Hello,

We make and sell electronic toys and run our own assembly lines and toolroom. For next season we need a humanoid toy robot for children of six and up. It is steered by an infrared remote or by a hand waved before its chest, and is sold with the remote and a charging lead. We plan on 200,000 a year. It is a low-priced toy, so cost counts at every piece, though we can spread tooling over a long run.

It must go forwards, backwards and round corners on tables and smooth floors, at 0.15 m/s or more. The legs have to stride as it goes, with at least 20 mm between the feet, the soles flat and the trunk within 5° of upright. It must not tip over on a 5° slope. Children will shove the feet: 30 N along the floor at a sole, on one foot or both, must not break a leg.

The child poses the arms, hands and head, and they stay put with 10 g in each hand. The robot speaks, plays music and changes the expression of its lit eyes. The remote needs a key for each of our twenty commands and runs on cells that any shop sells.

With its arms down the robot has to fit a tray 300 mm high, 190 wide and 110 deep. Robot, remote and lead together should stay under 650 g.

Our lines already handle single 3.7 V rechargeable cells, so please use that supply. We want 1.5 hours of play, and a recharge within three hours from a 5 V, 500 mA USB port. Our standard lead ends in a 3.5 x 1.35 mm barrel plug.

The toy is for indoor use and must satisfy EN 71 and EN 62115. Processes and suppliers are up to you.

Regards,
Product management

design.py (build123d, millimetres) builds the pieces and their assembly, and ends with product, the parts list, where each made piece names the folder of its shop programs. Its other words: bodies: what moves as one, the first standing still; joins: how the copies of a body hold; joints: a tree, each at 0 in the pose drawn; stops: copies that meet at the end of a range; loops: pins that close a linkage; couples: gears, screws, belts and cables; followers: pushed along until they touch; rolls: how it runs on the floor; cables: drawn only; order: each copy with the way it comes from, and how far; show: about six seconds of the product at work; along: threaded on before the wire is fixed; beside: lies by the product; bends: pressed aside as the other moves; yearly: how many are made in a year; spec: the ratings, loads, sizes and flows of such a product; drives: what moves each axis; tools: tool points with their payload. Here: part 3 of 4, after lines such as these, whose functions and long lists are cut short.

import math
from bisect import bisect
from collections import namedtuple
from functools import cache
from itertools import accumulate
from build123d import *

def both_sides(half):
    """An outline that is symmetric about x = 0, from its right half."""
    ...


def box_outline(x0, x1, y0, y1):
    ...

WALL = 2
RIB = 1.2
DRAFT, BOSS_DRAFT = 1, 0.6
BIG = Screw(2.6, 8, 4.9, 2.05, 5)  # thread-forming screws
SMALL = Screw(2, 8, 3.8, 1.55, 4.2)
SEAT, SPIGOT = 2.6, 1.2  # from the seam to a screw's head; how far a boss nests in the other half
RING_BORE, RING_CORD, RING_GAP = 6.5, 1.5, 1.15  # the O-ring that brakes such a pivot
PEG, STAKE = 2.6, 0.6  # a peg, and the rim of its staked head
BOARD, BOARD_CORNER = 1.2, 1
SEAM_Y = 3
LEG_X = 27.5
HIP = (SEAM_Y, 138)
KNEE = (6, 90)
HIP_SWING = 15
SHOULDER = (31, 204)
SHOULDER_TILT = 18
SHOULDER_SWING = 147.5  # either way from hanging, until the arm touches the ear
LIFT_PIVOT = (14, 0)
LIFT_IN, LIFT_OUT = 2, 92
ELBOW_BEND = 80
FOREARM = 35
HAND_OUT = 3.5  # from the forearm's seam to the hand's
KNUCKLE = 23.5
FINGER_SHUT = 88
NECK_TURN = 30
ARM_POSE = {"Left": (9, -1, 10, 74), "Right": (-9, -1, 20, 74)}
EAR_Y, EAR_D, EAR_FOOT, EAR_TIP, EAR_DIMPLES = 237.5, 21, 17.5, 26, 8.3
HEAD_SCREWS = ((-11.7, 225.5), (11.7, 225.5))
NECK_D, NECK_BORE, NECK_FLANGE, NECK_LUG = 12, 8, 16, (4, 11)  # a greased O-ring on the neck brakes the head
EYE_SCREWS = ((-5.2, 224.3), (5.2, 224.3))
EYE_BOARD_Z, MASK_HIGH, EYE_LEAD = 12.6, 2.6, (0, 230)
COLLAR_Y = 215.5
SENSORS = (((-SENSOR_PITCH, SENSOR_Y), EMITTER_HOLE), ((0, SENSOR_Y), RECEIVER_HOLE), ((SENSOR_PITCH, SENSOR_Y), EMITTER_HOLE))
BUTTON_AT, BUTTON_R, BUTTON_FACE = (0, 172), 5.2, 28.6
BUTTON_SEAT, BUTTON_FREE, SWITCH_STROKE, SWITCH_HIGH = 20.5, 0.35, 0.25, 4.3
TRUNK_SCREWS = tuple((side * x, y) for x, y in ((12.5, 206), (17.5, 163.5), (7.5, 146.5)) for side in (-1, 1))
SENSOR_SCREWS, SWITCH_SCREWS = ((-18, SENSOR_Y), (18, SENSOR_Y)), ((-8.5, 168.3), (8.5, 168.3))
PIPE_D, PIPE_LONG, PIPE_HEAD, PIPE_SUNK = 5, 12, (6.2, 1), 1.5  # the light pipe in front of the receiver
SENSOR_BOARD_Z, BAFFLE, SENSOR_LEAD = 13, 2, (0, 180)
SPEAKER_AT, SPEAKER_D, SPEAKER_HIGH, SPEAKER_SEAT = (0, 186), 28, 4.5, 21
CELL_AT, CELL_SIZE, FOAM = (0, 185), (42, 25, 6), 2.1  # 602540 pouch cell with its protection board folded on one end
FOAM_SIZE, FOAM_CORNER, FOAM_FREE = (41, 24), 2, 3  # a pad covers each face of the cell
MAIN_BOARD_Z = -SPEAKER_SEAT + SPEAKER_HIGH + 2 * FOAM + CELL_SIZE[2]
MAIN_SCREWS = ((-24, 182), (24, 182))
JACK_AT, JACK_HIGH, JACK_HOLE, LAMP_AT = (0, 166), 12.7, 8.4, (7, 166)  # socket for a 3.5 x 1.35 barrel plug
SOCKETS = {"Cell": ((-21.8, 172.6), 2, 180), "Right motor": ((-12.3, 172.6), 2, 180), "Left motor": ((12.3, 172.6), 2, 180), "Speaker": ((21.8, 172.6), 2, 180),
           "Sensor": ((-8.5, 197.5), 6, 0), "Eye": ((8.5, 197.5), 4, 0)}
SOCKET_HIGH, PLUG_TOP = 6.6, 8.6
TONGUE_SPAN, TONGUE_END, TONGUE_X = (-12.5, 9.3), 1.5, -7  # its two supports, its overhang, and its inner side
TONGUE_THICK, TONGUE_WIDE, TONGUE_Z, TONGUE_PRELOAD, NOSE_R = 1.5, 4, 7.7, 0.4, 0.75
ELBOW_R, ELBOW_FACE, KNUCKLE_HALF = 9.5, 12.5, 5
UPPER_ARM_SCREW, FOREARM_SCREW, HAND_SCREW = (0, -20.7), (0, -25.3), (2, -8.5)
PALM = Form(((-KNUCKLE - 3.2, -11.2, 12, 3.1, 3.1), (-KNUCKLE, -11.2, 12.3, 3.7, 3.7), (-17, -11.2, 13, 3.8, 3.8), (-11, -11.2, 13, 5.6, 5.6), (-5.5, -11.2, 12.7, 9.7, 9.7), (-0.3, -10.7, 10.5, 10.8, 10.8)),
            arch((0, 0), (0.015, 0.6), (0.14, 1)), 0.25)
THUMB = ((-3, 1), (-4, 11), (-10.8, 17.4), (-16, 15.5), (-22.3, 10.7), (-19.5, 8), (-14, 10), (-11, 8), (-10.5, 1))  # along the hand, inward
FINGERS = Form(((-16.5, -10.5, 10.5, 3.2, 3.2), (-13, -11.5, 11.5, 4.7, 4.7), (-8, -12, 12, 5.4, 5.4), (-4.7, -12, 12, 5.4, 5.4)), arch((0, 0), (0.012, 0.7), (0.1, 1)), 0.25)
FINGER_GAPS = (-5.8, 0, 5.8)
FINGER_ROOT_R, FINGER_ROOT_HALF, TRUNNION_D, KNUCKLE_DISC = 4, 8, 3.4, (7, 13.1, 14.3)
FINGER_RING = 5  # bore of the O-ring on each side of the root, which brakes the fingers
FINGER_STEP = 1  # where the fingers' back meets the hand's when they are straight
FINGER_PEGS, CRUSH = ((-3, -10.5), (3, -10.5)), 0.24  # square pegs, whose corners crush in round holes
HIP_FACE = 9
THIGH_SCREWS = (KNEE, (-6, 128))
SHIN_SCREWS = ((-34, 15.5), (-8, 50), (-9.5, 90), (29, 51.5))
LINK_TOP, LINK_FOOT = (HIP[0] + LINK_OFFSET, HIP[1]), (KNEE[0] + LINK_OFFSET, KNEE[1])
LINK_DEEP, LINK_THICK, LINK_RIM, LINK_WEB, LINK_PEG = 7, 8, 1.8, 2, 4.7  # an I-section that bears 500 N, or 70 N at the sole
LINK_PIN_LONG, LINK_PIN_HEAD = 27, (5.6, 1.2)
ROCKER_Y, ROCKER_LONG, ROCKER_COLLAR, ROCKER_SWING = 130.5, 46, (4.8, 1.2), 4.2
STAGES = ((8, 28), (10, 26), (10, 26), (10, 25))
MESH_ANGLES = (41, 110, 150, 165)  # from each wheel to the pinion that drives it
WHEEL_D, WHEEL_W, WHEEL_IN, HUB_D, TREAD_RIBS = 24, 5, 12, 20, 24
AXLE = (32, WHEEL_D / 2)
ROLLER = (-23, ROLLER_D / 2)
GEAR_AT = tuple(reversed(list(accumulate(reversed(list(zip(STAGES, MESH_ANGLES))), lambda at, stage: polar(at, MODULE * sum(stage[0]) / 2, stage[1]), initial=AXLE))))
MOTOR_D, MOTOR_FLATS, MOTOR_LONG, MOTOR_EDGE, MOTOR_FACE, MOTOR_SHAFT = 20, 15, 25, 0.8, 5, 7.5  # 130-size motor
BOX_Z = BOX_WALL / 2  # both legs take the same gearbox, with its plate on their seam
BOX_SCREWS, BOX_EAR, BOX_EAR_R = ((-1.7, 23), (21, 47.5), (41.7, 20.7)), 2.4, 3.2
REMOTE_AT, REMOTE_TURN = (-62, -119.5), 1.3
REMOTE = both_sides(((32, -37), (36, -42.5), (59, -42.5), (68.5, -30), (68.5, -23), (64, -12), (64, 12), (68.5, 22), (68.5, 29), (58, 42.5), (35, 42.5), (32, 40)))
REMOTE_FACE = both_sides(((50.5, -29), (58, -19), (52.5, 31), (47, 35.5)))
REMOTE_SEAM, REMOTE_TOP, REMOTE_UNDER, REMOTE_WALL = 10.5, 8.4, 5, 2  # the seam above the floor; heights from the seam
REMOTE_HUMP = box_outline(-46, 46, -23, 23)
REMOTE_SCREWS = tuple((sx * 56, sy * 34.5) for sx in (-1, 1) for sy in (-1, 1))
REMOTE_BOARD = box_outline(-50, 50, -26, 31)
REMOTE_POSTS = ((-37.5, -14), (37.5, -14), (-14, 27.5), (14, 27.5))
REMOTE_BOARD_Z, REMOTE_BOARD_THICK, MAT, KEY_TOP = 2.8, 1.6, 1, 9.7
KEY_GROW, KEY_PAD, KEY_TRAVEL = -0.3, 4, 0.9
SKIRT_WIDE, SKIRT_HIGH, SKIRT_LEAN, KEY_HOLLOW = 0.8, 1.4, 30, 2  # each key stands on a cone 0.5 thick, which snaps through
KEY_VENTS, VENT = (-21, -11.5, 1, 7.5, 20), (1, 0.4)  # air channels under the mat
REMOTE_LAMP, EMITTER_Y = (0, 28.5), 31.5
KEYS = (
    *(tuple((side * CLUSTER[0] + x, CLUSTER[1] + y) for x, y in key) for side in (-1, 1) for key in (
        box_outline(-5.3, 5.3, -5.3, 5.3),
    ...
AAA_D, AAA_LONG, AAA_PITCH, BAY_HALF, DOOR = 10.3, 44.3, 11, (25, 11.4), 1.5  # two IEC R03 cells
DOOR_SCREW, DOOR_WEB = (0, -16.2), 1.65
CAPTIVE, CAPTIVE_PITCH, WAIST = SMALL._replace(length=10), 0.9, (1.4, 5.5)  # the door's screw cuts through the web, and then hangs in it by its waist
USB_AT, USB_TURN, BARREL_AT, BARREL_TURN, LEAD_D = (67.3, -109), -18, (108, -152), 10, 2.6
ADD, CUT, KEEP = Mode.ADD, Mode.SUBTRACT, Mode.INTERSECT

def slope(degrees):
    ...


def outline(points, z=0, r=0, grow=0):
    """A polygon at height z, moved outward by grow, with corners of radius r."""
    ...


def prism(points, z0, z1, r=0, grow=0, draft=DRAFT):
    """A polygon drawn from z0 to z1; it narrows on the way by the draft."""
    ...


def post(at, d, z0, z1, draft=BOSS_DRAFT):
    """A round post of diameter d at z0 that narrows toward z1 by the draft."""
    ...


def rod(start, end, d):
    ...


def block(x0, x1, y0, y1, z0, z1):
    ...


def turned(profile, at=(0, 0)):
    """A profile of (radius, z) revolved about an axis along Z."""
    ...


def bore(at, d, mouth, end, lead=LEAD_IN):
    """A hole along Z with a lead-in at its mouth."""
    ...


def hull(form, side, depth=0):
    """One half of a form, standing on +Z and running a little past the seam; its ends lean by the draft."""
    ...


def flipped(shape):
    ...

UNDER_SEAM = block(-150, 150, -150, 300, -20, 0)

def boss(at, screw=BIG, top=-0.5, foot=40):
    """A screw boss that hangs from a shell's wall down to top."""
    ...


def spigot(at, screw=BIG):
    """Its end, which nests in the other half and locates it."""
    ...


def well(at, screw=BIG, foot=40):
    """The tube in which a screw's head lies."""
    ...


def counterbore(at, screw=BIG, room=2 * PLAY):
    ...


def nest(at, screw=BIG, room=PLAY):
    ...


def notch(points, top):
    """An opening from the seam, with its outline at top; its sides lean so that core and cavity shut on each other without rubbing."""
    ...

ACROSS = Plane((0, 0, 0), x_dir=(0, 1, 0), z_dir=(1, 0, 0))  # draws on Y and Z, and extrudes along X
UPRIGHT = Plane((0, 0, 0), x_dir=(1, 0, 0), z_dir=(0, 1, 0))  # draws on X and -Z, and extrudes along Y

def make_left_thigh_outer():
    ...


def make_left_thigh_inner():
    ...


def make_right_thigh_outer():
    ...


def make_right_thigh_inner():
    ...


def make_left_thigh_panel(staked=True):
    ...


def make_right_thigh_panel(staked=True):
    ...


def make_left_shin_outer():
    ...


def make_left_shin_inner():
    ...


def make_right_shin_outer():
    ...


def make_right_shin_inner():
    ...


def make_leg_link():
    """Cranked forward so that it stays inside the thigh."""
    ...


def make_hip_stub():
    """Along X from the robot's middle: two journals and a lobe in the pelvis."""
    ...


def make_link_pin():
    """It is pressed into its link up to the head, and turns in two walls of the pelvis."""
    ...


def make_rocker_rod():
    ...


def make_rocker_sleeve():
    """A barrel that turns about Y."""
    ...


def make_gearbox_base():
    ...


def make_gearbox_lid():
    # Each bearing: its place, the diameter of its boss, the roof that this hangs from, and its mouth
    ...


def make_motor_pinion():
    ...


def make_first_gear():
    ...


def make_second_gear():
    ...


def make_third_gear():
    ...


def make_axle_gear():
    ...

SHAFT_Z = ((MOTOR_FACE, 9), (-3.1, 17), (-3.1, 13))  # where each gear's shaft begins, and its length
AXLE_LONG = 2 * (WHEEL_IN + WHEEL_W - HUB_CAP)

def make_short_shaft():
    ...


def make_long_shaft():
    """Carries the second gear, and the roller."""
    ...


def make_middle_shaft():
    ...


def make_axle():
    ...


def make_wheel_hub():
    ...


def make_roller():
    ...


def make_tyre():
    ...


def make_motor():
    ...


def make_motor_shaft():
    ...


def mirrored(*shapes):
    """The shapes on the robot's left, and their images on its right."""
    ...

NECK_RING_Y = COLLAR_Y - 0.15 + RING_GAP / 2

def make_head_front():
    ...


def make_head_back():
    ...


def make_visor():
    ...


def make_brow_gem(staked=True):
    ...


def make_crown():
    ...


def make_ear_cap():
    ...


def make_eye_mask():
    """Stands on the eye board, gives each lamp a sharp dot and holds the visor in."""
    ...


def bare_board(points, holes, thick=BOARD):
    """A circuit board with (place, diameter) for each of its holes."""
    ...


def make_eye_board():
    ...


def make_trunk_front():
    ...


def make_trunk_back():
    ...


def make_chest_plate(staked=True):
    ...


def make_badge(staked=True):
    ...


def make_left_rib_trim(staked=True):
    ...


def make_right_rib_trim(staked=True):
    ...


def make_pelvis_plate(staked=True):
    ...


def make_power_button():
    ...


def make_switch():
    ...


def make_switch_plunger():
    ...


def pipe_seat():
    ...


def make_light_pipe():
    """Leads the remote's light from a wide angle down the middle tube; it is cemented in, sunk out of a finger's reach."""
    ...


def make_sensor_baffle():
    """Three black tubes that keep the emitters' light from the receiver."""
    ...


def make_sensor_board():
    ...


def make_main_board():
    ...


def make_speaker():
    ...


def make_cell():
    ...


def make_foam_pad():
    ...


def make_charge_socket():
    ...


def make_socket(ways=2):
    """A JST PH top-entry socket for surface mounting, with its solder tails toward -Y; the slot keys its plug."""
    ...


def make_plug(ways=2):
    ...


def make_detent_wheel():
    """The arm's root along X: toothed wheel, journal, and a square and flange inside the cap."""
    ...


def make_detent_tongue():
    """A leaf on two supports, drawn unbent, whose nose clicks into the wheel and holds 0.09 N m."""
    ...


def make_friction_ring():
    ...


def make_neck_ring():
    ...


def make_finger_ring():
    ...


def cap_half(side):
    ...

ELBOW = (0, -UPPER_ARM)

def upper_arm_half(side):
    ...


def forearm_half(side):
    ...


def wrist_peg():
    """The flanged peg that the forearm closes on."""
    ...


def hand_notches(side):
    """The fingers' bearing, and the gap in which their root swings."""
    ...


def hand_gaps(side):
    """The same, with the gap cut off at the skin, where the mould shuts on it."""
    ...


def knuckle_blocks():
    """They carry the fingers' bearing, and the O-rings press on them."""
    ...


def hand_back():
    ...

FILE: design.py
def thumb_slide():
    """The room under the thumb's tip."""
    gap = ACROSS * prism(((-10, 0.3), (-10, 11), (-15, 12.5), (-23, 10.5), (-23, 0.3)), -40, -6, draft=0)
    return gap.cut(ACROSS * prism(THUMB, -5, -6.9, r=1.2, grow=0.1, draft=0), hull(PALM, 1, WALL / 2), *hand_gaps(-1))


@cache
def palm():
    with BuildPart() as hand:
        add(hull(PALM, 1))
        add((ACROSS * prism(THUMB, -5, -12, r=1.2, grow=0.1, draft=0)) & prism(box_outline(-10.8, -6.4, -25, 0), 0, 19))
        add(hull(PALM, 1, WALL).cut(well(HAND_SCREW, SMALL), *knuckle_blocks()), mode=CUT)
        add(UNDER_SEAM, mode=CUT)
        add(hand_notches(-1), mode=CUT)
        add(wrist_peg())
        add([nest(HAND_SCREW, SMALL), counterbore(HAND_SCREW, SMALL), wrist_hollow()], mode=CUT)
    return hand.part


def wrist_hollow():
    return prism(box_outline(WALL - HAND_OUT, HAND_OUT - WALL, -3, WALL), -1, 2 * HAND_OUT - WALL)


def finger_root_hollow():
    return prism(box_outline(WALL - FINGER_ROOT_HALF, FINGER_ROOT_HALF - WALL, -7.5, 1.8), -5, 2.4, r=0.5)


def make_fingers():
    """Four fingers as one piece, with their axis on X."""
    (d, inner, outer), root, step = KNUCKLE_DISC, FINGER_ROOT_HALF, FINGER_ROOT_HALF + RING_GAP - 0.25
    spindle = ((FINGER_ROOT_R, root - 0.04), (FINGER_RING / 2, root + 0.03), (FINGER_RING / 2, step - 0.04), (TRUNNION_D / 2, step),
               (TRUNNION_D / 2, inner), (d / 2, inner + 0.08), (d / 2 - 0.5, outer - 0.1), (1.4, outer), (1.1, outer + 0.5), (0, outer + 0.55))
    with BuildPart() as fingers:
        add(hull(FINGERS, 1))
        add(hull(FINGERS, 1, WALL).cut(*(post(at, 4.4, -0.5, 10, -BOSS_DRAFT) for at in FINGER_PEGS)), mode=CUT)
        add(UNDER_SEAM, mode=CUT)
        add(ACROSS * turned((*((r, -x) for r, x in reversed(spindle)), *spindle)))
        add(prism(box_outline(0.1 - FINGER_ROOT_HALF, FINGER_ROOT_HALF - 0.1, -5.5, FINGER_STEP + 0.08), 0, 5))
        add([prism(box_outline(x - 0.3, x + 0.3, -18, -1), 0.5, 10, draft=-2) - (hull(FINGERS, 1, 0.5) + block(-10, 10, -6, 0, 0, 4.6)) for x in FINGER_GAPS], mode=CUT)
        add([finger_root_hollow(), *(post(at, PEG, -1, 3.2, 0) for at in FINGER_PEGS)], mode=CUT)
    return fingers.part


def make_finger_pad():
    with BuildPart() as pad:
        add(prism(both_sides(((10.3, -16.3), (11.7, -9), (11.7, -4.8))), 0, -WALL, r=1, draft=10))
        add([prism(box_outline(x - 0.5, x + 0.5, -18, -4), -WALL - 0.1, 0.6 - WALL, draft=10) for x in FINGER_GAPS], mode=CUT)
        with BuildSketch():
            with Locations(*FINGER_PEGS):
                RegularPolygon((PEG + CRUSH) / 2, 4, rotation=45)
        extrude(amount=2.8)
    return pad.part


def make_left_cap_front():
    return cap_half(1)


def make_left_cap_back():
    return flipped(cap_half(-1))


def make_left_upper_arm_outer():
    return upper_arm_half(1)


def make_left_upper_arm_inner():
    return flipped(upper_arm_half(-1))


def make_left_forearm_outer():
    return forearm_half(1)


def make_left_forearm_inner():
    return flipped(forearm_half(-1))


def make_left_hand():
    return hand_back()


def make_left_palm():
    return flipped(palm())


def make_right_cap_front():
    return flipped(cap_half(1))


def make_right_cap_back():
    return cap_half(-1)


def make_right_upper_arm_outer():
    return flipped(upper_arm_half(1))


def make_right_upper_arm_inner():
    return upper_arm_half(-1)


def make_right_forearm_outer():
    return flipped(forearm_half(1))


def make_right_forearm_inner():
    return forearm_half(-1)


def make_right_hand():
    return flipped(hand_back())


def make_right_palm():
    return palm()


# ---------------------------------------------------------------- remote; its seam lies on XY
FACE_Z = REMOTE_BOARD_Z + REMOTE_BOARD_THICK + MAT
BAY_FLOOR = REMOTE_SEAM - DOOR
DOOR_SEAT = BAY_FLOOR - 0.4
CELL_Z = AAA_D / 2 + 0.15 - BAY_FLOOR
CONTACT_X, CONTACT_THICK = BAY_HALF[0] - 0.25, 0.4
CONTACT_TABS = ((CONTACT_X, -AAA_PITCH / 2), (CONTACT_X, AAA_PITCH / 2), (-CONTACT_X, -AAA_PITCH / 2))
EMITTER_LEGS = ((-1.27, 24.5), (1.27, 24.5))
TAB_HOLE, LEG_HOLE = 1.5, 0.8


def remote_body(high, bevel, depth=0):
    """Half of the case: a wall with draft, then a bevel."""
    knee = high - bevel
    levels = ((-1 - depth, 0.03), (knee - 0.41 * depth, -knee * slope(2)), (high - depth, 0.59 * depth - knee * slope(2) - bevel))
    return Solid.make_loft([outline(REMOTE, z, 1.2, grow - depth) for z, grow in levels], ruled=True)


def emitter_notch():
    return rod((0, EMITTER_Y + 4.5, 0), (0, 42, 0), 5.2)

def remote_window():
    return prism(REMOTE_FACE, REMOTE_TOP - 3, REMOTE_TOP + 1, r=2, grow=0.1, draft=0)


def make_remote_top():
    room = remote_body(REMOTE_TOP, 3, REMOTE_WALL)
    with BuildPart() as top:
        add(remote_body(REMOTE_TOP, 3))
        add(room.cut(*(boss(at, SMALL) for at in REMOTE_SCREWS)), mode=CUT)
        add([UNDER_SEAM, emitter_notch(), remote_window()], mode=CUT)
        add([spigot(at, SMALL) for at in REMOTE_SCREWS])
        add([post(at, SMALL.pilot, -SPIGOT, REMOTE_TOP - 1.3) for at in REMOTE_SCREWS], mode=CUT)
        add(mirrored(*(post(at, 2.2, REMOTE_TOP + 0.1, REMOTE_TOP - 0.5, 10) for at in ((51.5, 36.8), (55, 33.4), (58.5, 30)))), mode=CUT)
        grooves = block(44.6, 45.6, -44, -37, 2, 10), block(-0.5, 0.5, -3, 5, 2, 10).moved(Location((66.5, -32.6), 53))
        add(mirrored(*(groove - remote_body(REMOTE_TOP, 3, 0.4) for groove in grooves)), mode=CUT)
    return top.part


def remote_tray(depth=0):
    """The lower half, with the hump that holds the cells."""
    return remote_body(REMOTE_UNDER, 2, depth) + prism(REMOTE_HUMP, 1, REMOTE_SEAM - depth, r=4, grow=1.5 - depth, draft=10)


def bay_outline(grow=0):
    return box_outline(-BAY_HALF[0] - grow, BAY_HALF[0] + grow, -BAY_HALF[1] - grow, BAY_HALF[1] + grow)


def door_outline(grow, z0, z1):
    return prism(bay_outline(1), z0, z1, r=1, grow=grow, draft=0) + post(DOOR_SCREW, 8.6 + 2 * grow, z0, z1, 0)


def remote_bottom_windows():
    return [*(counterbore(at, SMALL) for at in REMOTE_SCREWS), prism(bay_outline(), RIB - REMOTE_BOARD_Z, REMOTE_SEAM, draft=-BOSS_DRAFT), door_outline(0.1, BAY_FLOOR, REMOTE_SEAM + 1),
            post(DOOR_SCREW, 7, BAY_FLOOR - 1.8, REMOTE_SEAM, 0), bore(DOOR_SCREW, SMALL.d + 0.3, BAY_FLOOR - 1.8, DOOR_SEAT - WAIST[1]),
            post(DOOR_SCREW, SMALL.pilot, DOOR_SEAT - WAIST[1], DOOR_SEAT - CAPTIVE.length - 0.5)]


def remote_bottom_notches():
    """For the emitter, and through the bay's wall for the door's tongue."""
    return [emitter_notch(), notch(box_outline(-4.2, 4.2, BAY_HALF[1] - 0.1, BAY_HALF[1] + 5), BAY_FLOOR)]


def make_remote_bottom():
    with BuildPart() as hollow:
        add(remote_tray(REMOTE_WALL))
        add([*(well(at, SMALL) for at in REMOTE_SCREWS), *(post(at, 3.8, -0.5, 20, -BOSS_DRAFT) for at in REMOTE_POSTS)], mode=CUT)
        add([door_outline(1.4, BAY_FLOOR - 1.3, 20), post(DOOR_SCREW, 9.4, BAY_FLOOR - 3, 20, 0)], mode=CUT)
    with BuildPart() as bottom:
        add(remote_tray())
        add(hollow.part, mode=CUT)
        add(UNDER_SEAM, mode=CUT)
        add([prism(bay_outline(RIB), -REMOTE_BOARD_Z, BAY_FLOOR, draft=-BOSS_DRAFT), post(DOOR_SCREW, SMALL.boss, -REMOTE_BOARD_Z, BAY_FLOOR - 2.5, -BOSS_DRAFT)])
        add([turned(((0, 0.4), (1.85, 0.4), (1.82, -REMOTE_BOARD_Z), (1, -REMOTE_BOARD_Z), (0.95, 0.1 - FACE_Z), (0, 0.1 - FACE_Z)), at) for at in REMOTE_POSTS])
        add([*(nest(at, SMALL) for at in REMOTE_SCREWS), *(block(x - 0.9 * x / CONTACT_X, x + 0.25 * x / CONTACT_X, y - 1.2, y + 1.2, -4, 0) for x, y in CONTACT_TABS)], mode=CUT)
        add(remote_bottom_windows(), mode=CUT)
        add(remote_bottom_notches(), mode=CUT)
    return flipped(bottom.part)


def door_counterbore():
    return post(DOOR_SCREW, SMALL.head + 0.4, DOOR_SEAT, REMOTE_SEAM + 1, 0)


def make_battery_door():
    with BuildPart() as door:
        add(door_outline(-0.1, BAY_FLOOR, REMOTE_SEAM))
        add([post(DOOR_SCREW, 6.5, BAY_FLOOR, BAY_FLOOR - 1.8), block(-4, 4, BAY_HALF[1] - 1.6, BAY_HALF[1] + 2.6, BAY_FLOOR - RIB, BAY_FLOOR)])
        add([door_counterbore(), post(DOOR_SCREW, DOOR_WEB, 0, REMOTE_SEAM, 0)], mode=CUT)
    return flipped(door.part)


def skirt(key, foot, high, grow=0):
    return prism(key, foot, foot + high, r=0.8, grow=KEY_GROW + SKIRT_WIDE + grow, draft=SKIRT_LEAN)


def skirt_reliefs():
    return [skirt(key, FACE_Z, SKIRT_HIGH + 0.1, 0.25) for key in KEYS]


def make_remote_face():
    with BuildPart() as face:
        add(prism(REMOTE_FACE, FACE_Z, REMOTE_TOP - REMOTE_WALL, r=3, grow=1, draft=20))
        add(prism(REMOTE_FACE, FACE_Z, REMOTE_TOP - 0.4, r=2, draft=0))
        add([*(prism(key, FACE_Z - 1, REMOTE_TOP, r=0.8, grow=KEY_GROW + 0.25, draft=0) for key in KEYS), post(REMOTE_LAMP, 1.4, 0, 10, 0)], mode=CUT)
        add(skirt_reliefs(), mode=CUT)
    return face.part


def key_middle(key):
    return tuple((min(values) + max(values)) / 2 for values in zip(*key))


def key_hollows():
    """The room under each key and its skirt, with the contact pad left standing in it, and the channels that let its air out."""
    foot, (wide, deep) = FACE_Z - MAT, VENT
    return [*(skirt(key, foot, KEY_HOLLOW) - post(key_middle(key), KEY_PAD, foot + KEY_TRAVEL, KEY_TOP, 0) for key in KEYS),
            *(block(-55, 55, y - wide / 2, y + wide / 2, foot, foot + deep) for y in KEY_VENTS)]


def make_keypad():
    """A mat with a thin skirt round each key, whose carbon-printed pad stands clear of the board."""
    with BuildPart() as keypad:
        add(prism(REMOTE_BOARD, FACE_Z - MAT, FACE_Z, r=1, draft=0))
        add([prism(key, FACE_Z, KEY_TOP, r=0.8, grow=KEY_GROW, draft=2) for key in KEYS])
        add([skirt(key, FACE_Z, SKIRT_HIGH) for key in KEYS])
        add(key_hollows(), mode=CUT)
        add([*(post(at, 2.1, 0, 10, 0) for at in REMOTE_POSTS), post(REMOTE_LAMP, 3, 0, 10, 0)], mode=CUT)
    return keypad.part


def make_remote_board():
    return bare_board(REMOTE_BOARD, [*((at, 2.2) for at in REMOTE_POSTS), *((at, TAB_HOLE) for at in CONTACT_TABS), *((at, LEG_HOLE) for at in EMITTER_LEGS)], REMOTE_BOARD_THICK)


def make_remote_emitter():
    with BuildPart() as emitter:
        add(UPRIGHT * turned(((0, EMITTER_Y), (2.9, EMITTER_Y), (2.9, EMITTER_Y + 1), (2.5, EMITTER_Y + 1), (2.5, EMITTER_Y + 6.1), (0, EMITTER_Y + 6.1))))
        with Locations((0, EMITTER_Y + 6.1, 0)):
            Sphere(2.48)
        add([leg for x, y in EMITTER_LEGS for leg in (block(x - 0.25, x + 0.25, y, EMITTER_Y, -0.25, 0.25), block(x - 0.25, x + 0.25, y - 0.25, y + 0.25, -0.25, REMOTE_BOARD_Z + REMOTE_BOARD_THICK))])
    return emitter.part


CELL_REACH = 0.8  # from a plate's face to the plus pole of its cell


def contact(places, tab):
    """A cell contact against a wall at x = 0, facing +X: (y, sprung) for each pole, and the y of its solder tab."""
    spring = 2 * (CONTACT_X - CONTACT_THICK / 2) - AAA_LONG - CELL_REACH
    with BuildPart() as plate:
        add(block(0, CONTACT_THICK, min(y for y, _ in places) - 4.5, max(y for y, _ in places) + 4.5, CELL_Z - 4.5, CELL_Z + 4.5))
        add(block(0, CONTACT_THICK, tab - 0.7, tab + 0.7, CELL_Z, REMOTE_BOARD_Z + REMOTE_BOARD_THICK))
        for y, sprung in places:
            reach = spring if sprung else CELL_REACH
            add(ACROSS * post((y, CELL_Z), 7 if sprung else 4, CONTACT_THICK, CONTACT_THICK + reach, 20))
    return plate.part


def make_bridge_contact():
    return contact([(-AAA_PITCH / 2, True), (AAA_PITCH / 2, False)], -AAA_PITCH / 2)


def make_plus_contact():
    return contact([(0, False)], 0)


def make_minus_contact():
    return contact([(0, True)], 0)


def make_aaa_cell():
    with BuildPart() as cell:
        r = AAA_D / 2
        add(turned(((0, 0), (r - 0.4, 0), (r, 0.5), (r, 42.6), (r - 0.4, 43.1), (1.85, 43.1), (1.85, AAA_LONG), (0, AAA_LONG))))
    return cell.part


# ---------------------------------------------------------------- charging lead and screws
def ribbed(d0, d1, start, end, ribs):
    """Profile of a strain relief that narrows from d0 to d1, with a groove before each rib."""
    step, radii = (end - start) / ribs, [(d0 + (d1 - d0) * k / (ribs - 1)) / 2 for k in range(ribs)]
    return [(0, start), *((r - deep, start + (k + share) * step) for k, r in enumerate(radii) for deep, share in ((0.5, 0), (0.5, 0.4), (0, 0.4), (0, 1))), (0, end)]


def make_usb_plug():
    with BuildPart() as grip:
        with BuildSketch():
            add(Face(outline(both_sides(((8, 0), (8, 16), (4.3, 22), (3.5, 25))), r=0.6)))
        extrude(amount=8)
        chamfer(grip.edges().filter_by(Plane.XY), 0.5)
        add(UPRIGHT * turned(ribbed(5.6, 4.6, 25, 31, 3), (0, -4)))
        add([prism(box_outline(-5, 5, 3, 14.5), 7.6, 9, r=0.8, draft=0), *(post((x, 18), 1.6, 7.3, 9, 0) for x in (-3, 3))], mode=CUT)
    return grip.part


def make_usb_shell():
    """USB-A, 12 x 4.5."""
    with BuildPart() as shell:
        add(block(-6, 6, -12, 0, 1.75, 6.25))
        add([block(-5.7, 5.7, -13, -3, 3.9, 5.95), *(block(x - 1.2, x + 1.2, -7, -5, 5, 7) for x in (-3, 3))], mode=CUT)
    return shell.part


def make_barrel_plug():
    with BuildPart() as grip:
        add(rod((-4, 0, 4), (4.5, 0, 4), 8))
        fillet(grip.edges().filter_by(GeomType.CIRCLE), 1)
        add(rod((-5, 0, 4), (-4, 0, 4), 5.5))
        add([UPRIGHT * post((0.5, -4), 7, 0, 10, 4), UPRIGHT * turned(ribbed(5.6, 4.6, 10, 17, 3), (0.5, -4))])
    return grip.part


def make_barrel_tip():
    """3.5 x 1.35 barrel."""
    with BuildPart() as tip:
        add(rod((-16, 0, 4), (-5, 0, 4), 3.5))
        add(rod((-17, 0, 4), (-8, 0, 4), 1.35), mode=CUT)
    return tip.part


def make_screw(size=SMALL):
    r, head = size.d / 2, size.head / 2
    with BuildPart() as part:
        add(turned(((0, -size.length), (0.2 * r, -size.length), (r, 0.8 * size.d - size.length), (r, 0), (head, 0), (head, 0.48 * size.d), (0.68 * head, 0.83 * size.d), (0, 0.83 * size.d))))
        with Locations((0, 0, 0.83 * size.d)):
            Box(size.d, 0.25 * size.d, 0.8 * size.d, mode=CUT)
            Box(0.25 * size.d, size.d, 0.8 * size.d, mode=CUT)
    return part.part


def make_door_screw():
    (d, long), r = WAIST, CAPTIVE.d / 2
    with BuildPart() as part:
        add(make_screw(CAPTIVE))
        add(turned(((d / 2, 0), (r + 0.1, 0), (r + 0.1, -long), (d / 2, -long))), mode=CUT)
    return part.part


# ---------------------------------------------------------------- where everything stands
HANDS = {"Left": 1, "Right": -1}
FRONT = Plane((0, SEAM_Y, 0), x_dir=(1, 0, 0), z_dir=(0, -1, 0)).location
OVER = Rot(180, 0, 0)
LEG = {hand: Pos(way * LEG_X, 0, 0) * ACROSS.location for hand, way in HANDS.items()}
GEARBOX = {hand: LEG[hand] * Pos(0, 0, BOX_Z) for hand in HANDS}
REMOTE_FRAME = Pos(*REMOTE_AT, REMOTE_SEAM) * Rot(0, 0, REMOTE_TURN)
USB_FRAME, BARREL_FRAME = Pos(*USB_AT, 0) * Rot(0, 0, USB_TURN), Pos(*BARREL_AT, 0) * Rot(0, 0, BARREL_TURN)
BOARD_FACE = FRONT * Pos(0, 0, MAIN_BOARD_Z + BOARD)
SWITCH_FRAME = FRONT * Pos(*BUTTON_AT, SENSOR_BOARD_Z + BOARD)
Arm = namedtuple("Arm", "root cap upper forearm hand fingers")


def arm_frames(hand):
    """The right arm's frames are the mirror images of a left arm's, with Z turned round."""
    forward, lift, bend, grip = ARM_POSE[hand]
    root = FRONT * Pos(*SHOULDER, 0) * Rot(0, 0, SHOULDER_TILT)
    cap = root * Rot(-forward, 0, 0)
    upper = cap * Pos(*LIFT_PIVOT, 0) * Rot(0, 0, lift) * Rot(0, 90, 0)
    forearm = upper * Pos(*ELBOW, 0) * Rot(0, 0, -bend)
    wrist = forearm * Pos(0, -FOREARM, HAND_OUT)
    planes = [Plane(frame) for frame in (root, cap, upper, forearm, wrist, wrist * Pos(0, -KNUCKLE, 0) * Rot(grip, 0, 0))]
    image = lambda v: Vector(HANDS[hand] * v.X, v.Y, v.Z)
    return Arm(*(Plane(image(p.origin), x_dir=image(p.x_dir), z_dir=image(p.z_dir) * HANDS[hand]).location for p in planes))


ARM = {hand: arm_frames(hand) for hand in HANDS}


def gear_turns():
    """The angle of each gear at which its teeth mesh with the next one's."""
    turns = [0]
    for (pinion, wheel), toward in zip(reversed(STAGES), reversed(MESH_ANGLES)):
        turns.insert(0, toward + 180 - (180 - (toward - turns[0]) * wheel) / pinion)
    return turns


def gear_places(number):
    return [GEARBOX[hand] * Pos(*GEAR_AT[number], 0) * Rot(0, 0, gear_turns()[number]) for hand in HANDS]


def from_below(frame, places, way=1, z=-SEAT):
    """Screws whose heads lie in the half on a frame's -Z side (+Z in a right limb)."""
    return [frame * Pos(*at, way * z) * (OVER if way > 0 else Location()) for at in places]


SCREWS = {
    "Large screw": {
        "trunk": from_below(FRONT, TRUNK_SCREWS),
        **{f"{hand} {link}": from_below(LEG[hand], places, way) for hand, way in HANDS.items() for link, places in (("thigh", THIGH_SCREWS), ("shin", SHIN_SCREWS))}},
    "Small screw": {
        "head": from_below(FRONT, HEAD_SCREWS), "eyes": from_below(FRONT, EYE_SCREWS, z=EYE_BOARD_Z), "sensors": from_below(FRONT, SENSOR_SCREWS + SWITCH_SCREWS, z=SENSOR_BOARD_Z),
        "main board": [BOARD_FACE * Pos(*at, 0) for at in MAIN_SCREWS],
        "remote": from_below(REMOTE_FRAME, REMOTE_SCREWS),
        **{f"{hand} gearbox": [GEARBOX[hand] * Pos(*at, BOX_EAR) for at in BOX_SCREWS] for hand in HANDS},
        **{f"{hand} {link}": from_below(frame, places, way) for hand, way in HANDS.items() for link, frame, places in (
            ("cap", ARM[hand].cap, [LIFT_PIVOT]), ("upper arm", ARM[hand].upper, [ELBOW, UPPER_ARM_SCREW]), ("forearm", ARM[hand].forearm, [FOREARM_SCREW]), ("hand", ARM[hand].hand, [HAND_SCREW]))}}}
WHEEL_PLACES = [LEG[hand] * Pos(*AXLE, way * (WHEEL_IN + WHEEL_W / 2)) * Rot(90 - 90 * way, 0, 0) for hand in HANDS for way in (1, -1)]
CELL_FOOT = SPEAKER_HIGH + FOAM - SPEAKER_SEAT
AAA_END = CONTACT_X - CONTACT_THICK / 2 - CELL_REACH - AAA_LONG


def copies(piece, places):
    return [place * piece for place in places]


def socket_places(ways):
    return [BOARD_FACE * Pos(*at, 0) * Rot(0, 0, turn) for at, count, turn in SOCKETS.values() if count == ways]


if __name__ == "__main__":
    left, right = ARM.values()
    assembly = Compound(children=[
        FRONT * make_trunk_back(),  # Trunk back-1
        FRONT * make_trunk_front(),  # Trunk front-1
        FRONT * make_chest_plate(),  # Chest plate-1
        FRONT * make_badge(),  # Badge-1
        FRONT * make_left_rib_trim(),  # Left rib trim-1
        FRONT * make_right_rib_trim(),  # Right rib trim-1
        FRONT * make_pelvis_plate(),  # Pelvis plate-1
        FRONT * make_power_button(),  # Power button-1
        FRONT * make_sensor_baffle(),  # Sensor baffle-1
        FRONT * Pos(*SENSORS[1][0], pipe_seat()) * make_light_pipe(),  # Light pipe-1
        FRONT * Pos(0, 0, SENSOR_BOARD_Z) * make_sensor_board(),  # Sensor board-1
        SWITCH_FRAME * make_switch(),  # Switch-1
        SWITCH_FRAME * make_switch_plunger(),  # Switch plunger-1
        FRONT * Pos(*SPEAKER_AT, -SPEAKER_SEAT) * make_speaker(),  # Speaker-1
        FRONT * Pos(*CELL_AT, CELL_FOOT) * make_cell(),  # Cell-1
        *copies(make_foam_pad(), [FRONT * Pos(*CELL_AT, z - (FOAM_FREE - FOAM) / 2) for z in (CELL_FOOT - FOAM, CELL_FOOT + CELL_SIZE[2])]),  # Foam pad
        FRONT * Pos(0, 0, MAIN_BOARD_Z) * make_main_board(),  # Main board-1
        FRONT * Pos(*JACK_AT, MAIN_BOARD_Z) * OVER * make_charge_socket(),  # Charge socket-1
        *copies(make_socket(2), socket_places(2)),  # Two-way socket
        *copies(make_plug(2), socket_places(2)),  # Two-way plug
        *copies(make_socket(4), socket_places(4)),  # Four-way socket
        *copies(make_plug(4), socket_places(4)),  # Four-way plug
        *copies(make_socket(6), socket_places(6)),  # Six-way socket
        *copies(make_plug(6), socket_places(6)),  # Six-way plug
        *copies(make_detent_tongue(), [left.root * Pos(TONGUE_X + TONGUE_WIDE, 0, 0) * Rot(0, -90, 0), right.root * Pos(TONGUE_X, 0, 0) * Rot(0, 90, 0)]),  # Detent tongue
        FRONT * make_head_front(),  # Head front-1
        FRONT * make_head_back(),  # Head back-1
        FRONT * make_visor(),  # Visor-1
        FRONT * make_brow_gem(),  # Brow gem-1
        FRONT * UPRIGHT.location * make_crown(),  # Crown-1
        *copies(make_ear_cap(), [Pos(0, SEAM_Y, EAR_Y) * Rot(0, way * 90, 0) for way in HANDS.values()]),  # Ear cap
        Pos(0, SEAM_Y, NECK_RING_Y) * make_neck_ring(),  # Neck ring-1
        FRONT * make_eye_mask(),  # Eye mask-1
        FRONT * Pos(0, 0, EYE_BOARD_Z) * make_eye_board(),  # Eye board-1
        *copies(make_detent_wheel(), [left.cap, right.cap * Rot(90, 0, 0)]),  # Detent wheel
        *copies(make_friction_ring(), [frame * Pos(*at, way * (KNUCKLE_HALF + RING_GAP / 2)) for arm, way in ((left, 1), (right, -1)) for frame, at in ((arm.cap, LIFT_PIVOT), (arm.upper, ELBOW))]),  # Friction ring
        left.cap * make_left_cap_front(),  # Left cap front-1
        left.cap * make_left_cap_back(),  # Left cap back-1
        right.cap * make_right_cap_front(),  # Right cap front-1
        right.cap * make_right_cap_back(),  # Right cap back-1
        left.upper * make_left_upper_arm_outer(),  # Left upper arm outer-1
        left.upper * make_left_upper_arm_inner(),  # Left upper arm inner-1
        right.upper * make_right_upper_arm_outer(),  # Right upper arm outer-1
        right.upper * make_right_upper_arm_inner(),  # Right upper arm inner-1
        left.forearm * make_left_forearm_outer(),  # Left forearm outer-1
        left.forearm * make_left_forearm_inner(),  # Left forearm inner-1
        right.forearm * make_right_forearm_outer(),  # Right forearm outer-1
        right.forearm * make_right_forearm_inner(),  # Right forearm inner-1
        left.hand * make_left_hand(),  # Left hand-1
        left.hand * make_left_palm(),  # Left palm-1
        right.hand * make_right_hand(),  # Right hand-1
        right.hand * make_right_palm(),  # Right palm-1
        *copies(make_fingers(), [left.fingers, right.fingers * Rot(0, 180, 0)]),  # Fingers
        *copies(make_finger_pad(), [left.fingers, right.fingers * Rot(0, 180, 0)]),  # Finger pad
        *copies(make_finger_ring(), [arm.fingers * Pos(way * (FINGER_ROOT_HALF + RING_GAP / 2), 0, 0) * Rot(0, 90, 0) for arm in (left, right) for way in (1, -1)]),  # Finger ring
        *copies(make_link_pin(), [LEG[hand] * Pos(*LINK_TOP, way * (LINK_THICK / 2 - LINK_PIN_LONG)) * Rot(90 - 90 * way, 0, 0) for hand, way in HANDS.items()]),  # Link pin
        ACROSS.location * Pos(HIP[0], ROCKER_Y, 0) * make_rocker_sleeve(),  # Rocker sleeve-1
        ACROSS.location * Pos(HIP[0], ROCKER_Y, -ROCKER_LONG / 2) * make_rocker_rod(),  # Rocker rod-1
        *copies(make_hip_stub(), [FRONT * Pos(0, HIP[1], 0) * Rot(0, 0, turn) for turn in (0, 180)]),  # Hip stub
        *copies(make_leg_link(), LEG.values()),  # Leg link
        LEG["Left"] * make_left_thigh_outer(),  # Left thigh outer-1
        LEG["Left"] * make_left_thigh_inner(),  # Left thigh inner-1
        LEG["Left"] * make_left_thigh_panel(),  # Left thigh panel-1
        LEG["Right"] * make_right_thigh_outer(),  # Right thigh outer-1
        LEG["Right"] * make_right_thigh_inner(),  # Right thigh inner-1
        LEG["Right"] * make_right_thigh_panel(),  # Right thigh panel-1
        LEG["Left"] * make_left_shin_outer(),  # Left shin outer-1
        LEG["Left"] * make_left_shin_inner(),  # Left shin inner-1
        LEG["Right"] * make_right_shin_outer(),  # Right shin outer-1
        LEG["Right"] * make_right_shin_inner(),  # Right shin inner-1
        *copies(make_gearbox_base(), GEARBOX.values()),  # Gearbox base
        *copies(make_gearbox_lid(), GEARBOX.values()),  # Gearbox lid
        *copies(make_motor(), [box * Pos(*GEAR_AT[0], MOTOR_FACE) for box in GEARBOX.values()]),  # Motor
        *copies(make_motor_shaft(), [box * Pos(*GEAR_AT[0], MOTOR_FACE) for box in GEARBOX.values()]),  # Motor shaft
        *copies(make_motor_pinion(), gear_places(0)),  # Motor pinion
        *copies(make_first_gear(), gear_places(1)),  # First gear
        *copies(make_second_gear(), gear_places(2)),  # Second gear
        *copies(make_third_gear(), gear_places(3)),  # Third gear
        *copies(make_axle_gear(), gear_places(4)),  # Axle gear
        *copies(make_short_shaft(), [box * Pos(*GEAR_AT[1], SHAFT_Z[0][0]) for box in GEARBOX.values()]),  # Short shaft
        *copies(make_long_shaft(), [box * Pos(*GEAR_AT[2], SHAFT_Z[1][0]) for box in GEARBOX.values()]),  # Long shaft
        *copies(make_long_shaft(), [leg * Pos(*ROLLER, -SHAFT_Z[1][1] / 2) for leg in LEG.values()]),  # Long shaft
        *copies(make_middle_shaft(), [box * Pos(*GEAR_AT[3], SHAFT_Z[2][0]) for box in GEARBOX.values()]),  # Middle shaft
        *copies(make_axle(), [leg * Pos(*AXLE, -AXLE_LONG / 2) for leg in LEG.values()]),  # Axle
        *copies(make_wheel_hub(), WHEEL_PLACES),  # Wheel hub
        *copies(make_tyre(), WHEEL_PLACES),  # Tyre
        *copies(make_roller(), [leg * Pos(*ROLLER, 0) for leg in LEG.values()]),  # Roller
        REMOTE_FRAME * make_remote_bottom(),  # Remote bottom-1
        REMOTE_FRAME * make_remote_top(),  # Remote top-1
        REMOTE_FRAME * make_remote_face(),  # Remote face-1
        REMOTE_FRAME * make_keypad(),  # Keypad-1
        REMOTE_FRAME * Pos(0, 0, REMOTE_BOARD_Z) * make_remote_board(),  # Remote board-1
        REMOTE_FRAME * make_remote_emitter(),  # Remote emitter-1
        REMOTE_FRAME * make_battery_door(),  # Battery door-1
        REMOTE_FRAME * Pos(*DOOR_SCREW, -DOOR_SEAT) * OVER * make_door_screw(),  # Door screw-1
        REMOTE_FRAME * Pos(-CONTACT_X - CONTACT_THICK / 2, 0, 0) * make_bridge_contact(),  # Bridge contact-1
        REMOTE_FRAME * Pos(CONTACT_X + CONTACT_THICK / 2, -AAA_PITCH / 2, 0) * Rot(0, 0, 180) * make_plus_contact(),  # Plus contact-1
        REMOTE_FRAME * Pos(CONTACT_X + CONTACT_THICK / 2, AAA_PITCH / 2, 0) * Rot(0, 0, 180) * make_minus_contact(),  # Minus contact-1
        *copies(make_aaa_cell(), [REMOTE_FRAME * Pos(way * AAA_END, -way * AAA_PITCH / 2, CELL_Z) * Rot(0, way * 90, 0) for way in (1, -1)]),  # AAA cell
        USB_FRAME * make_usb_plug(),  # USB plug-1
        USB_FRAME * make_usb_shell(),  # USB shell-1
        BARREL_FRAME * make_barrel_plug(),  # Barrel plug-1
        BARREL_FRAME * make_barrel_tip(),  # Barrel tip-1
        *copies(make_screw(BIG), [place for places in SCREWS["Large screw"].values() for place in places]),  # Large screw
        *copies(make_screw(SMALL), [place for places in SCREWS["Small screw"].values() for place in places]),  # Small screw
    ])


# ---------------------------------------------------------------- the product
WHITE, RED, BLACK, NATURAL = "#f3f2f7 plastic", "#d3141f plastic", "#24232b plastic", "#eeeadf plastic"
ACETAL, WIRE = "acetal (POM)", "stainless steel 304"
X, Y, Z = [1, 0, 0], [0, 1, 0], [0, 0, 1]
AHEAD = [0, -1, 0]


def made(material, finish, *names, **more):
    return {name: {"folder": name.lower().replace(" ", "_"), "material": material, "finish": finish, **more} for name in names}


def bought(what, material, finish, grams, **more):
    return {"bought": what, "material": material, "finish": finish, "grams": grams, **more}


def both_hands(*names):
    return [f"{hand} {name}" for hand in HANDS for name in names]


def screws(*groups):
    named = [(group, f"{size}-{k}") for size, sets in SCREWS.items() for k, group in enumerate((group for group, places in sets.items() for _ in places), 1)]
    return [name for group, name in named if group in groups]


def point(frame, x=0, y=0, z=0):
    return [round(v, 3) for v in (frame * Pos(x, y, z)).position]


def along(frame, x=0, y=0, z=0):
    return [round(v, 5) for v in (frame * Pos(x, y, z)).position - frame.position]


def put(names, way=None, travel=40, **more):
    return {"put": [names] if isinstance(names, str) else names, **({"from": way, "travel": travel} if way else {}), **more}


def one_by_one(names, way, travel=40):
    return [put(name, way, travel) for name in names]


def hinge(name, on, moves, at, axis, limits=None, **more):
    return {"name": name, "type": "hinge", "on": on, "moves": moves, "at": at, "axis": axis, **({"range": limits} if limits else {}), **more}


def stop(joint, at, *between):
    return {"joint": joint, "at": at, "between": list(between)}


def cable(d, colour, *runs):
    """runs: (body, frame, points); the cable passes smoothly through the points."""
    places = [(body, Vector(point(frame, *at))) for body, frame, points in runs for at in points]
    ways = [((b - at).normalized() if b != at else Vector()) + ((at - a).normalized() if a != at else Vector()) for (_, a), (_, at), (_, b) in zip(places[:1] + places, places, places[1:] + places[-1:])]
    return {"d": d, "finish": f"{colour} plastic", "through": [[body, [round(v, 2) for v in at], [round(v, 3) for v in way.normalized()]] for (body, at), way in zip(places, ways)]}


def into_plug(name, pin=0):
    (x, y), top = SOCKETS[name][0], MAIN_BOARD_Z + BOARD + PLUG_TOP
    return (x + pin, y, top + 2), (x + pin, y, top)

def leg_plan(hand):
    """Bodies, joints and assembly of one leg."""
    way, n, side = HANDS[hand], 1 + (hand == "Right"), hand.lower()
    leg, box, outward, inward = LEG[hand], GEARBOX[hand], [way, 0, 0], [-way, 0, 0]
    thigh, shin, link, wheels = (f"{side} {name}" for name in ("thigh", "shin", "link", "wheels"))
    outer, inner, panel, boot, instep = (f"{hand} {name}-1" for name in ("thigh outer", "thigh inner", "thigh panel", "shin outer", "shin inner"))
    base, lid, motor, rotor, axle, stub, bar, pin, roller = (f"{name}-{n}" for name in ("Gearbox base", "Gearbox lid", "Motor", "Motor shaft", "Axle", "Hip stub", "Leg link", "Link pin", "Roller"))
    gears = [f"{name}-{n}" for name in ("Motor pinion", "First gear", "Second gear", "Third gear", "Axle gear")]
    shafts, roller_shaft = [f"{name} shaft-{n}" for name in ("Short", "Long", "Middle")], f"Long shaft-{n + 2}"
    hubs, tyres = ([f"{name}-{2 * n - k}" for k in (1, 0)] for name in ("Wheel hub", "Tyre"))
    turning = [f"{side} {name}" for name in ("rotor", "first gear", "second gear", "third gear", "wheels")]
    return {
        "bodies": {thigh: [outer, inner, panel, stub, *screws(f"{hand} thigh")], link: [bar, pin],
                   shin: [boot, instep, base, lid, motor, *shafts, roller_shaft, *screws(f"{hand} shin", f"{hand} gearbox")],
                   turning[0]: [rotor, gears[0]], **{body: [gear] for body, gear in zip(turning[1:4], gears[1:4])},
                   wheels: [axle, gears[4], *hubs, *tyres], f"{side} roller": [roller]},
        "joins": [[panel, outer, "stake"], [motor, base, "press"], [gears[0], rotor, "press"], [gears[4], axle, "press"], [pin, bar, "press"], *([shaft, base, "press"] for shaft in shafts),
                  *([hub, axle, "press"] for hub in hubs), *([tyre, hub, "press"] for tyre, hub in zip(tyres, hubs))],
        "joints": [hinge(f"{side} hip", "trunk", thigh, point(leg, *HIP), [-1, 0, 0], [-HIP_SWING, HIP_SWING], holds_by="load"),
                   hinge(f"{side} knee", thigh, shin, point(leg, *KNEE), [-1, 0, 0]),
                   hinge(link, "trunk", link, point(leg, *LINK_TOP), [-1, 0, 0]),
                   *(hinge(body, shin, body, point(box, *at), X) for body, at in zip(turning, GEAR_AT)),
                   hinge(f"{side} roller", shin, f"{side} roller", point(leg, *ROLLER), X)],
        "loops": [{"between": [link, shin], "at": point(leg, *LINK_FOOT), "axis": X},
                  {"between": ["rocker", thigh], "type": "slot", "at": point(leg, HIP[0], ROCKER_Y, way * (WALL / 2 - HIP_FACE)), "axis": Z, "along": X}],
        "stops": [stop(f"{side} hip", at, inner, pin) for at in (-HIP_SWING, HIP_SWING) if way > 0],
        "couples": [{"follows": turning[k], "drive": turning[k + 1], "ratio": -wheel / pinion, "between": gears[k:k + 2]} for k, (pinion, wheel) in reversed(list(enumerate(STAGES)))],
        # 0.6 mN m at 9,000 rpm and 1.55 mN m stalled behind its fuse, through 59:1 at 0.9 a stage; the tyres slip at 0.011 N m
        "drives": [{"joint": wheels, "by": [motor, rotor], "rated": 0.023, "peak": 0.06, "speed": 900}],
        "order": [
            {"group": f"{side} motor", "steps": [put([motor, rotor]), put(gears[0], X)]},
            {"group": f"{side} axle", "steps": [put(axle), put(gears[4], [-1, 0, 0])]},
            {"group": f"{side} gearbox", "steps": [
                put(base), put(f"@{side} motor", [-1, 0, 0]), *one_by_one([*shafts, f"@{side} axle", *reversed(gears[1:4]), lid], X), put(screws(f"{hand} gearbox"), X),
                put(hubs[0], X), put(tyres[0], X), put(hubs[1], [-1, 0, 0]), put(tyres[1], [-1, 0, 0])]},
            {"group": link, "steps": [put(bar), put(pin, outward)]},
            {"group": shin, "steps": [put(boot), *one_by_one([f"@{side} gearbox", roller_shaft, roller, f"@{link}", instep], inward, 60), put(screws(f"{hand} shin"), inward)]},
            {"group": f"{side} thigh cover", "steps": [put(outer), put(panel, outward)]},
            {"group": f"{side} leg", "steps": [put(inner), *one_by_one([stub, f"@{shin}", f"@{side} thigh cover"], outward, 60), put(screws(f"{hand} thigh"), inward)]}],
        "cables": [cable(0.9, colour,
                         (shin, leg, [(GEAR_AT[0][0] + 3.5 * k, y, z) for y, z in ((42, -15.35), (45, -15.35))] + [(18 + 2 * k, 55, -12), (10 + k, 66, -7), (0.6 * k - 1, 80, -2), (0.6 * k - 1.7, 90, 0), (0.6 * k - 2, 98, 0)]),
                         (thigh, leg, [(x, y + 0.55 * k * (y == HIP[1]), way * z + 0.55 * k * (y < HIP[1])) for x, y, z in (
                             (-3, 109, 0), (0.5, 122, 0.5), (0, 130, 0.5), (-3.4, 135, 0.5), (-1, HIP[1], 0), (2.3, HIP[1], -2.5), (HIP[0], HIP[1], -8))]),
                         ("trunk", FRONT, [(way * 14, HIP[1] + 0.55 * k, 0), (way * 5.5, HIP[1] + 0.55 * k, 0), (way * 2.2, 142, 0.55 * k), (way * 2.2, 150, 0.55 * k), (way * 7 + k, 158, 1.5), (way * 11.5 + k, 168, 7),
                                           *into_plug(f"{hand} motor", k)]))
                   for k, colour in ((1, "red"), (-1, "black"))]}


def arm_plan(hand):
    """Bodies, joints and assembly of one arm."""
    way, n, side, arm, (forward, lift, bend, grip) = HANDS[hand], 1 + (hand == "Right"), hand.lower(), ARM[hand], ARM_POSE[hand]
    cap, upper, forearm, digits = (f"{side} {name}" for name in ("cap", "upper arm", "forearm", "fingers"))
    front, back, upper_out, upper_in, fore_out, fore_in, knuckles, thumb = (
        f"{hand} {name}-1" for name in ("cap front", "cap back", "upper arm outer", "upper arm inner", "forearm outer", "forearm inner", "hand", "palm"))
    wheel, tongue, fingers, pad = (f"{name}-{n}" for name in ("Detent wheel", "Detent tongue", "Fingers", "Finger pad"))
    lift_ring, elbow_ring = (f"Friction ring-{2 * n - k}" for k in (1, 0))
    finger_rings, ear = [f"Finger ring-{2 * n - k}" for k in (1, 0)], f"Ear cap-{n}"
    outward, inward, behind = along(arm.upper, z=way), along(arm.upper, z=-way), along(arm.cap, z=-way)
    knuckle = {"at": point(arm.fingers), "axis": along(arm.hand, x=-way)}
    joints = [hinge(f"{side} shoulder", "trunk", cap, point(arm.root), along(arm.root, x=-way), [-SHOULDER_SWING - forward, SHOULDER_SWING - forward], holds_by=[tongue, wheel]),
              hinge(f"{side} lift", cap, upper, point(arm.upper), along(arm.cap, z=1), [-LIFT_IN - lift, LIFT_OUT - lift], holds_by=[lift_ring, upper_out]),
              hinge(f"{side} elbow", upper, forearm, point(arm.forearm), along(arm.upper, z=-1), [-bend, ELBOW_BEND - bend], holds_by=[elbow_ring, fore_out]),
              hinge(digits, forearm, digits, *knuckle.values(), [grip - FINGER_SHUT, grip], holds_by=[finger_rings[0], knuckles])]
    meeting = (((upper_in, ear),) * 2, ((upper_in, front), (upper_out, front)), ((fore_out, upper_out),) * 2, ((pad, thumb), (fingers, knuckles)))
    return {
        "bodies": {cap: [front, back, wheel, lift_ring, *screws(f"{hand} cap")], upper: [upper_out, upper_in, elbow_ring, *screws(f"{hand} upper arm")],
                   forearm: [fore_out, fore_in, knuckles, thumb, *screws(f"{hand} forearm", f"{hand} hand")], digits: [fingers, pad, *finger_rings]},
        "joins": [[pad, fingers, "press"]],
        "joints": joints,
        "stops": [stop(joint["name"], at, *pair) for joint, pairs in zip(joints, meeting) for at, pair in zip(joint["range"], pairs)],
        "bends": [[tongue, wheel]],
        "order": [
            {"group": digits, "steps": [put(fingers), put(pad, along(arm.fingers, z=-way)), *(put(ring, along(arm.fingers, x=end)) for ring, end in zip(finger_rings, (1, -1)))]},
            {"group": f"{side} hand", "steps": [put(thumb), put(f"@{digits}", outward, turn={**knuckle, "angle": grip}), put(knuckles, outward), put(screws(f"{hand} hand"), inward)]},
            {"group": forearm, "steps": [put(fore_out), *one_by_one([f"@{side} hand", fore_in, *screws(f"{hand} forearm")], inward)]},
            {"group": upper, "steps": [put(upper_out), *one_by_one([elbow_ring, f"@{forearm}", upper_in], inward), put(screws(f"{hand} upper arm"), inward)]},
            {"group": f"{side} arm", "steps": [put(front), *one_by_one([wheel, lift_ring, f"@{upper}", back, *screws(f"{hand} cap")], behind)]}]}


PLANS = [plan(hand) for plan in (leg_plan, arm_plan) for hand in HANDS]


def planned(key):
    return [item for plan in PLANS for item in plan.get(key, [])]


SOCKET_NAMES = [*(f"Two-way socket-{k}" for k in (1, 2, 3, 4)), "Four-way socket-1", "Six-way socket-1"]
PLUG_NAMES = [name.replace("socket", "plug") for name in SOCKET_NAMES]
CONTACTS = ["Bridge contact-1", "Plus contact-1", "Minus contact-1"]
CHEST_TRIMS = ["Chest plate-1", "Badge-1", "Left rib trim-1", "Right rib trim-1", "Pelvis plate-1"]
DOWN = [0, 0, -1]
MOTOR, TACT = "brushed motor, 130 size, 3.7 V 1.5 W, with a knurled shaft and 100 nF across it", "tact switch 6 x 6 x 4.3, 12 V 50 mA"
USB, BARREL = "USB-A plug of a 5 V charging lead", "angled barrel plug 3.5 x 1.35 of a 5 V charging lead"

product = {
    "name": "Gesture-sensing humanoid toy robot with remote",
    "yearly": 200000,
    "pieces": {
        **made("ABS", WHITE, "Head front", "Head back", "Trunk front", "Trunk back", "Fingers",
               *both_hands("upper arm outer", "upper arm inner", "forearm outer", "forearm inner", "hand", "thigh outer", "thigh inner", "shin outer", "shin inner")),
        **made("ABS", RED, "Crown", "Ear cap", "Power button", "Finger pad", *both_hands("cap front", "cap back", "palm")),
        **made("ABS", RED, "Brow gem", "Badge", *both_hands("thigh panel", "rib trim"), set=True),
        **made("ABS", BLACK, "Eye mask", "Sensor baffle", "Remote top", "Remote bottom", "Battery door"),
        **made("ABS", "#b9bcc8 paint", "Chest plate", set=True),
        **made("ABS", "#c3c8dc plastic", "Pelvis plate", set=True),
        **made("ABS", "#1585ea plastic", "Remote face"),
        **made("PC", "#0d0b10 plastic", "Visor"),
        **made(ACETAL, NATURAL, "Gearbox base", "Gearbox lid", "Detent wheel", "Hip stub", "Leg link", "Rocker sleeve", "Motor pinion", "Second gear", "Axle gear"),
        **made(ACETAL, NATURAL, "Detent tongue", flexible=True),
        **made(ACETAL, BLACK, "Roller", "Wheel hub"),
        **made("PA6", NATURAL, "First gear", "Third gear"),
        **made("TPE", "black rubber", "Tyre"),
        **made("silicone", "#f4f4f6 plastic", "Keypad"),
        **made("foam", "black foam", "Foam pad"),
        **made(WIRE, "stainless steel", "Short shaft", "Middle shaft", "Long shaft"),
        **made("cold-heading steel C10C", "nickel", "Axle"),
        **made("bolt steel 23MnB4", "nickel", "Link pin", "Rocker rod"),
        **made("FR4", "green plastic", "Main board", "Sensor board", "Eye board", "Remote board"),
        "Motor": bought(MOTOR, "steel", "zinc steel", 16), "Motor shaft": bought(MOTOR, "steel", "steel", 0.8),
        "Switch": bought(TACT, "PA6", "black plastic", 0.2), "Switch plunger": bought(TACT, "PA6", "black plastic", 0.05),
        "Light pipe": bought(f"light pipe {PIPE_D} x {PIPE_LONG} with a head, smoked, clear to infrared", "PC", "#0d0b10 plastic", 0.3),
        "Speaker": bought("loudspeaker 28 mm, 8 ohm 0.5 W", "steel", "zinc steel", 5),
        "Cell": bought("lithium polymer pack 602540, 42 long, 3.7 V 600 mAh, with protection circuit, whose own thermistor cuts it off when hot", "aluminium", "aluminium", 13),
        "Charge socket": bought("upright barrel socket 3.5 x 1.35, 5 V 1 A", "PA6", "black plastic", 0.6),
        **{f"{word}-way {kind}": bought(f"JST PH {kind} {code.format(ways)}, {ways} ways, 2 A", "PA6", NATURAL, 0.06 * ways)
           for word, ways in (("Two", 2), ("Four", 4), ("Six", 6)) for kind, code in (("socket", "B{}B-PH-SM4-TB, surface mounted"), ("plug", "PHR-{}"))},
        "Remote emitter": bought("infrared emitter 5 mm, 940 nm, 100 mA", "epoxy", "#3a3550 plastic", 0.3),
        "Bridge contact": bought("double AAA cell contact with conical spring", "spring steel", "nickel", 0.8),
        "Plus contact": bought("AAA cell contact plate", "spring steel", "nickel", 0.3),
        "Minus contact": bought("AAA cell contact with conical spring", "spring steel", "nickel", 0.5),
        "AAA cell": {"bought": "CELL AAA"}, "Friction ring": {"bought": f"ORING {RING_BORE}x{RING_CORD}"}, "Neck ring": {"bought": f"ORING {NECK_D}x{RING_CORD}"},
        "Finger ring": bought(f"silicone O-ring {FINGER_RING} x {RING_CORD}, 50 Shore A", "silicone", WHITE, 0.05),
        "USB plug": bought(USB, "PVC", BLACK, 4), "USB shell": bought(USB, "steel", "nickel", 2),
        "Barrel plug": bought(BARREL, "PVC", BLACK, 1.5), "Barrel tip": bought(BARREL, "brass", "nickel", 0.7),
        "Door screw": bought(f"captive thread-forming screw {CAPTIVE.d} x {CAPTIVE.length} with a waisted shank", "steel", "zinc steel", 0.25,
                             threads=[{"male": True, "d": CAPTIVE.d, "pitch": -CAPTIVE_PITCH, "from": [0, 0, -WAIST[1]], "to": [0, 0, -CAPTIVE.length]}]),
        "Large screw": {"bought": f"TAPPING {BIG.d}x{BIG.length}"}, "Small screw": {"bought": f"TAPPING {SMALL.d}x{SMALL.length}"}},
    "bodies": {
        "trunk": ["Trunk back-1", "Trunk front-1"],
        "head": ["Head front-1", "Head back-1", "Visor-1", "Brow gem-1", "Crown-1", "Ear cap-1", "Ear cap-2", "Eye mask-1", "Eye board-1", "Neck ring-1", *screws("head", "eyes")],
        "button": ["Power button-1"],
        "plunger": ["Switch plunger-1"],
        "rocker": ["Rocker sleeve-1", "Rocker rod-1"],
        **{body: names for plan in PLANS for body, names in plan["bodies"].items()}},
    "joins": [
        *planned("joins"), *([name, "Trunk front-1", "stake"] for name in CHEST_TRIMS), ["Brow gem-1", "Head front-1", "stake"], ["Rocker rod-1", "Rocker sleeve-1", "press"],
        *([name, "Main board-1", "solder"] for name in (*SOCKET_NAMES, "Charge socket-1")), *([plug, socket, "press"] for plug, socket in zip(PLUG_NAMES, SOCKET_NAMES)),
        ["Foam pad-1", "Cell-1", "glue"], ["Foam pad-2", "Cell-1", "glue"], ["Light pipe-1", "Sensor baffle-1", "glue"], ["Switch-1", "Sensor board-1", "solder"],
        *([name, "Remote board-1", "solder"] for name in (*CONTACTS, "Remote emitter-1"))],
    "joints": [
        *planned("joints"),
        {**hinge("rocker", "trunk", "rocker", point(FRONT, 0, ROCKER_Y), Z), "type": "turn-slide"},
        hinge("neck", "trunk", "head", point(FRONT, 0, COLLAR_Y), Z, [-NECK_TURN, NECK_TURN], holds_by=["Neck ring-1", "Trunk front-1"]),
        *({"name": name, "type": "slide", "on": "trunk", "moves": name, "at": point(FRONT, *BUTTON_AT, BUTTON_SEAT), "axis": Y, "range": [0, stroke]}
          for name, stroke in (("button", BUTTON_FREE + SWITCH_STROKE), ("plunger", SWITCH_STROKE)))],
    "followers": [{"joint": "plunger", "between": ["Switch plunger-1", "Power button-1"], "toward": -1}],
    "stops": [*planned("stops"), *(stop("neck", at, "Head front-1", "Trunk front-1") for at in (-NECK_TURN, NECK_TURN)),
              stop("button", 0, "Power button-1", "Trunk front-1"), stop("plunger", SWITCH_STROKE, "Switch plunger-1", "Switch-1")],
    "loops": planned("loops"),
    "couples": planned("couples"),
    "bends": planned("bends"),
    "drives": planned("drives"),
    "tools": [{"on": f"{hand} palm-1", "at": point(ARM[hand].hand, 0, -17, -way * 7), "payload_kg": 0.01} for hand, way in HANDS.items()],
    "rolls": {"along": AHEAD, "wheels": [["left wheels", "Tyre-1"], ["right wheels", "Tyre-3"], ["left roller", "Roller-1"], ["right roller", "Roller-2"]]},
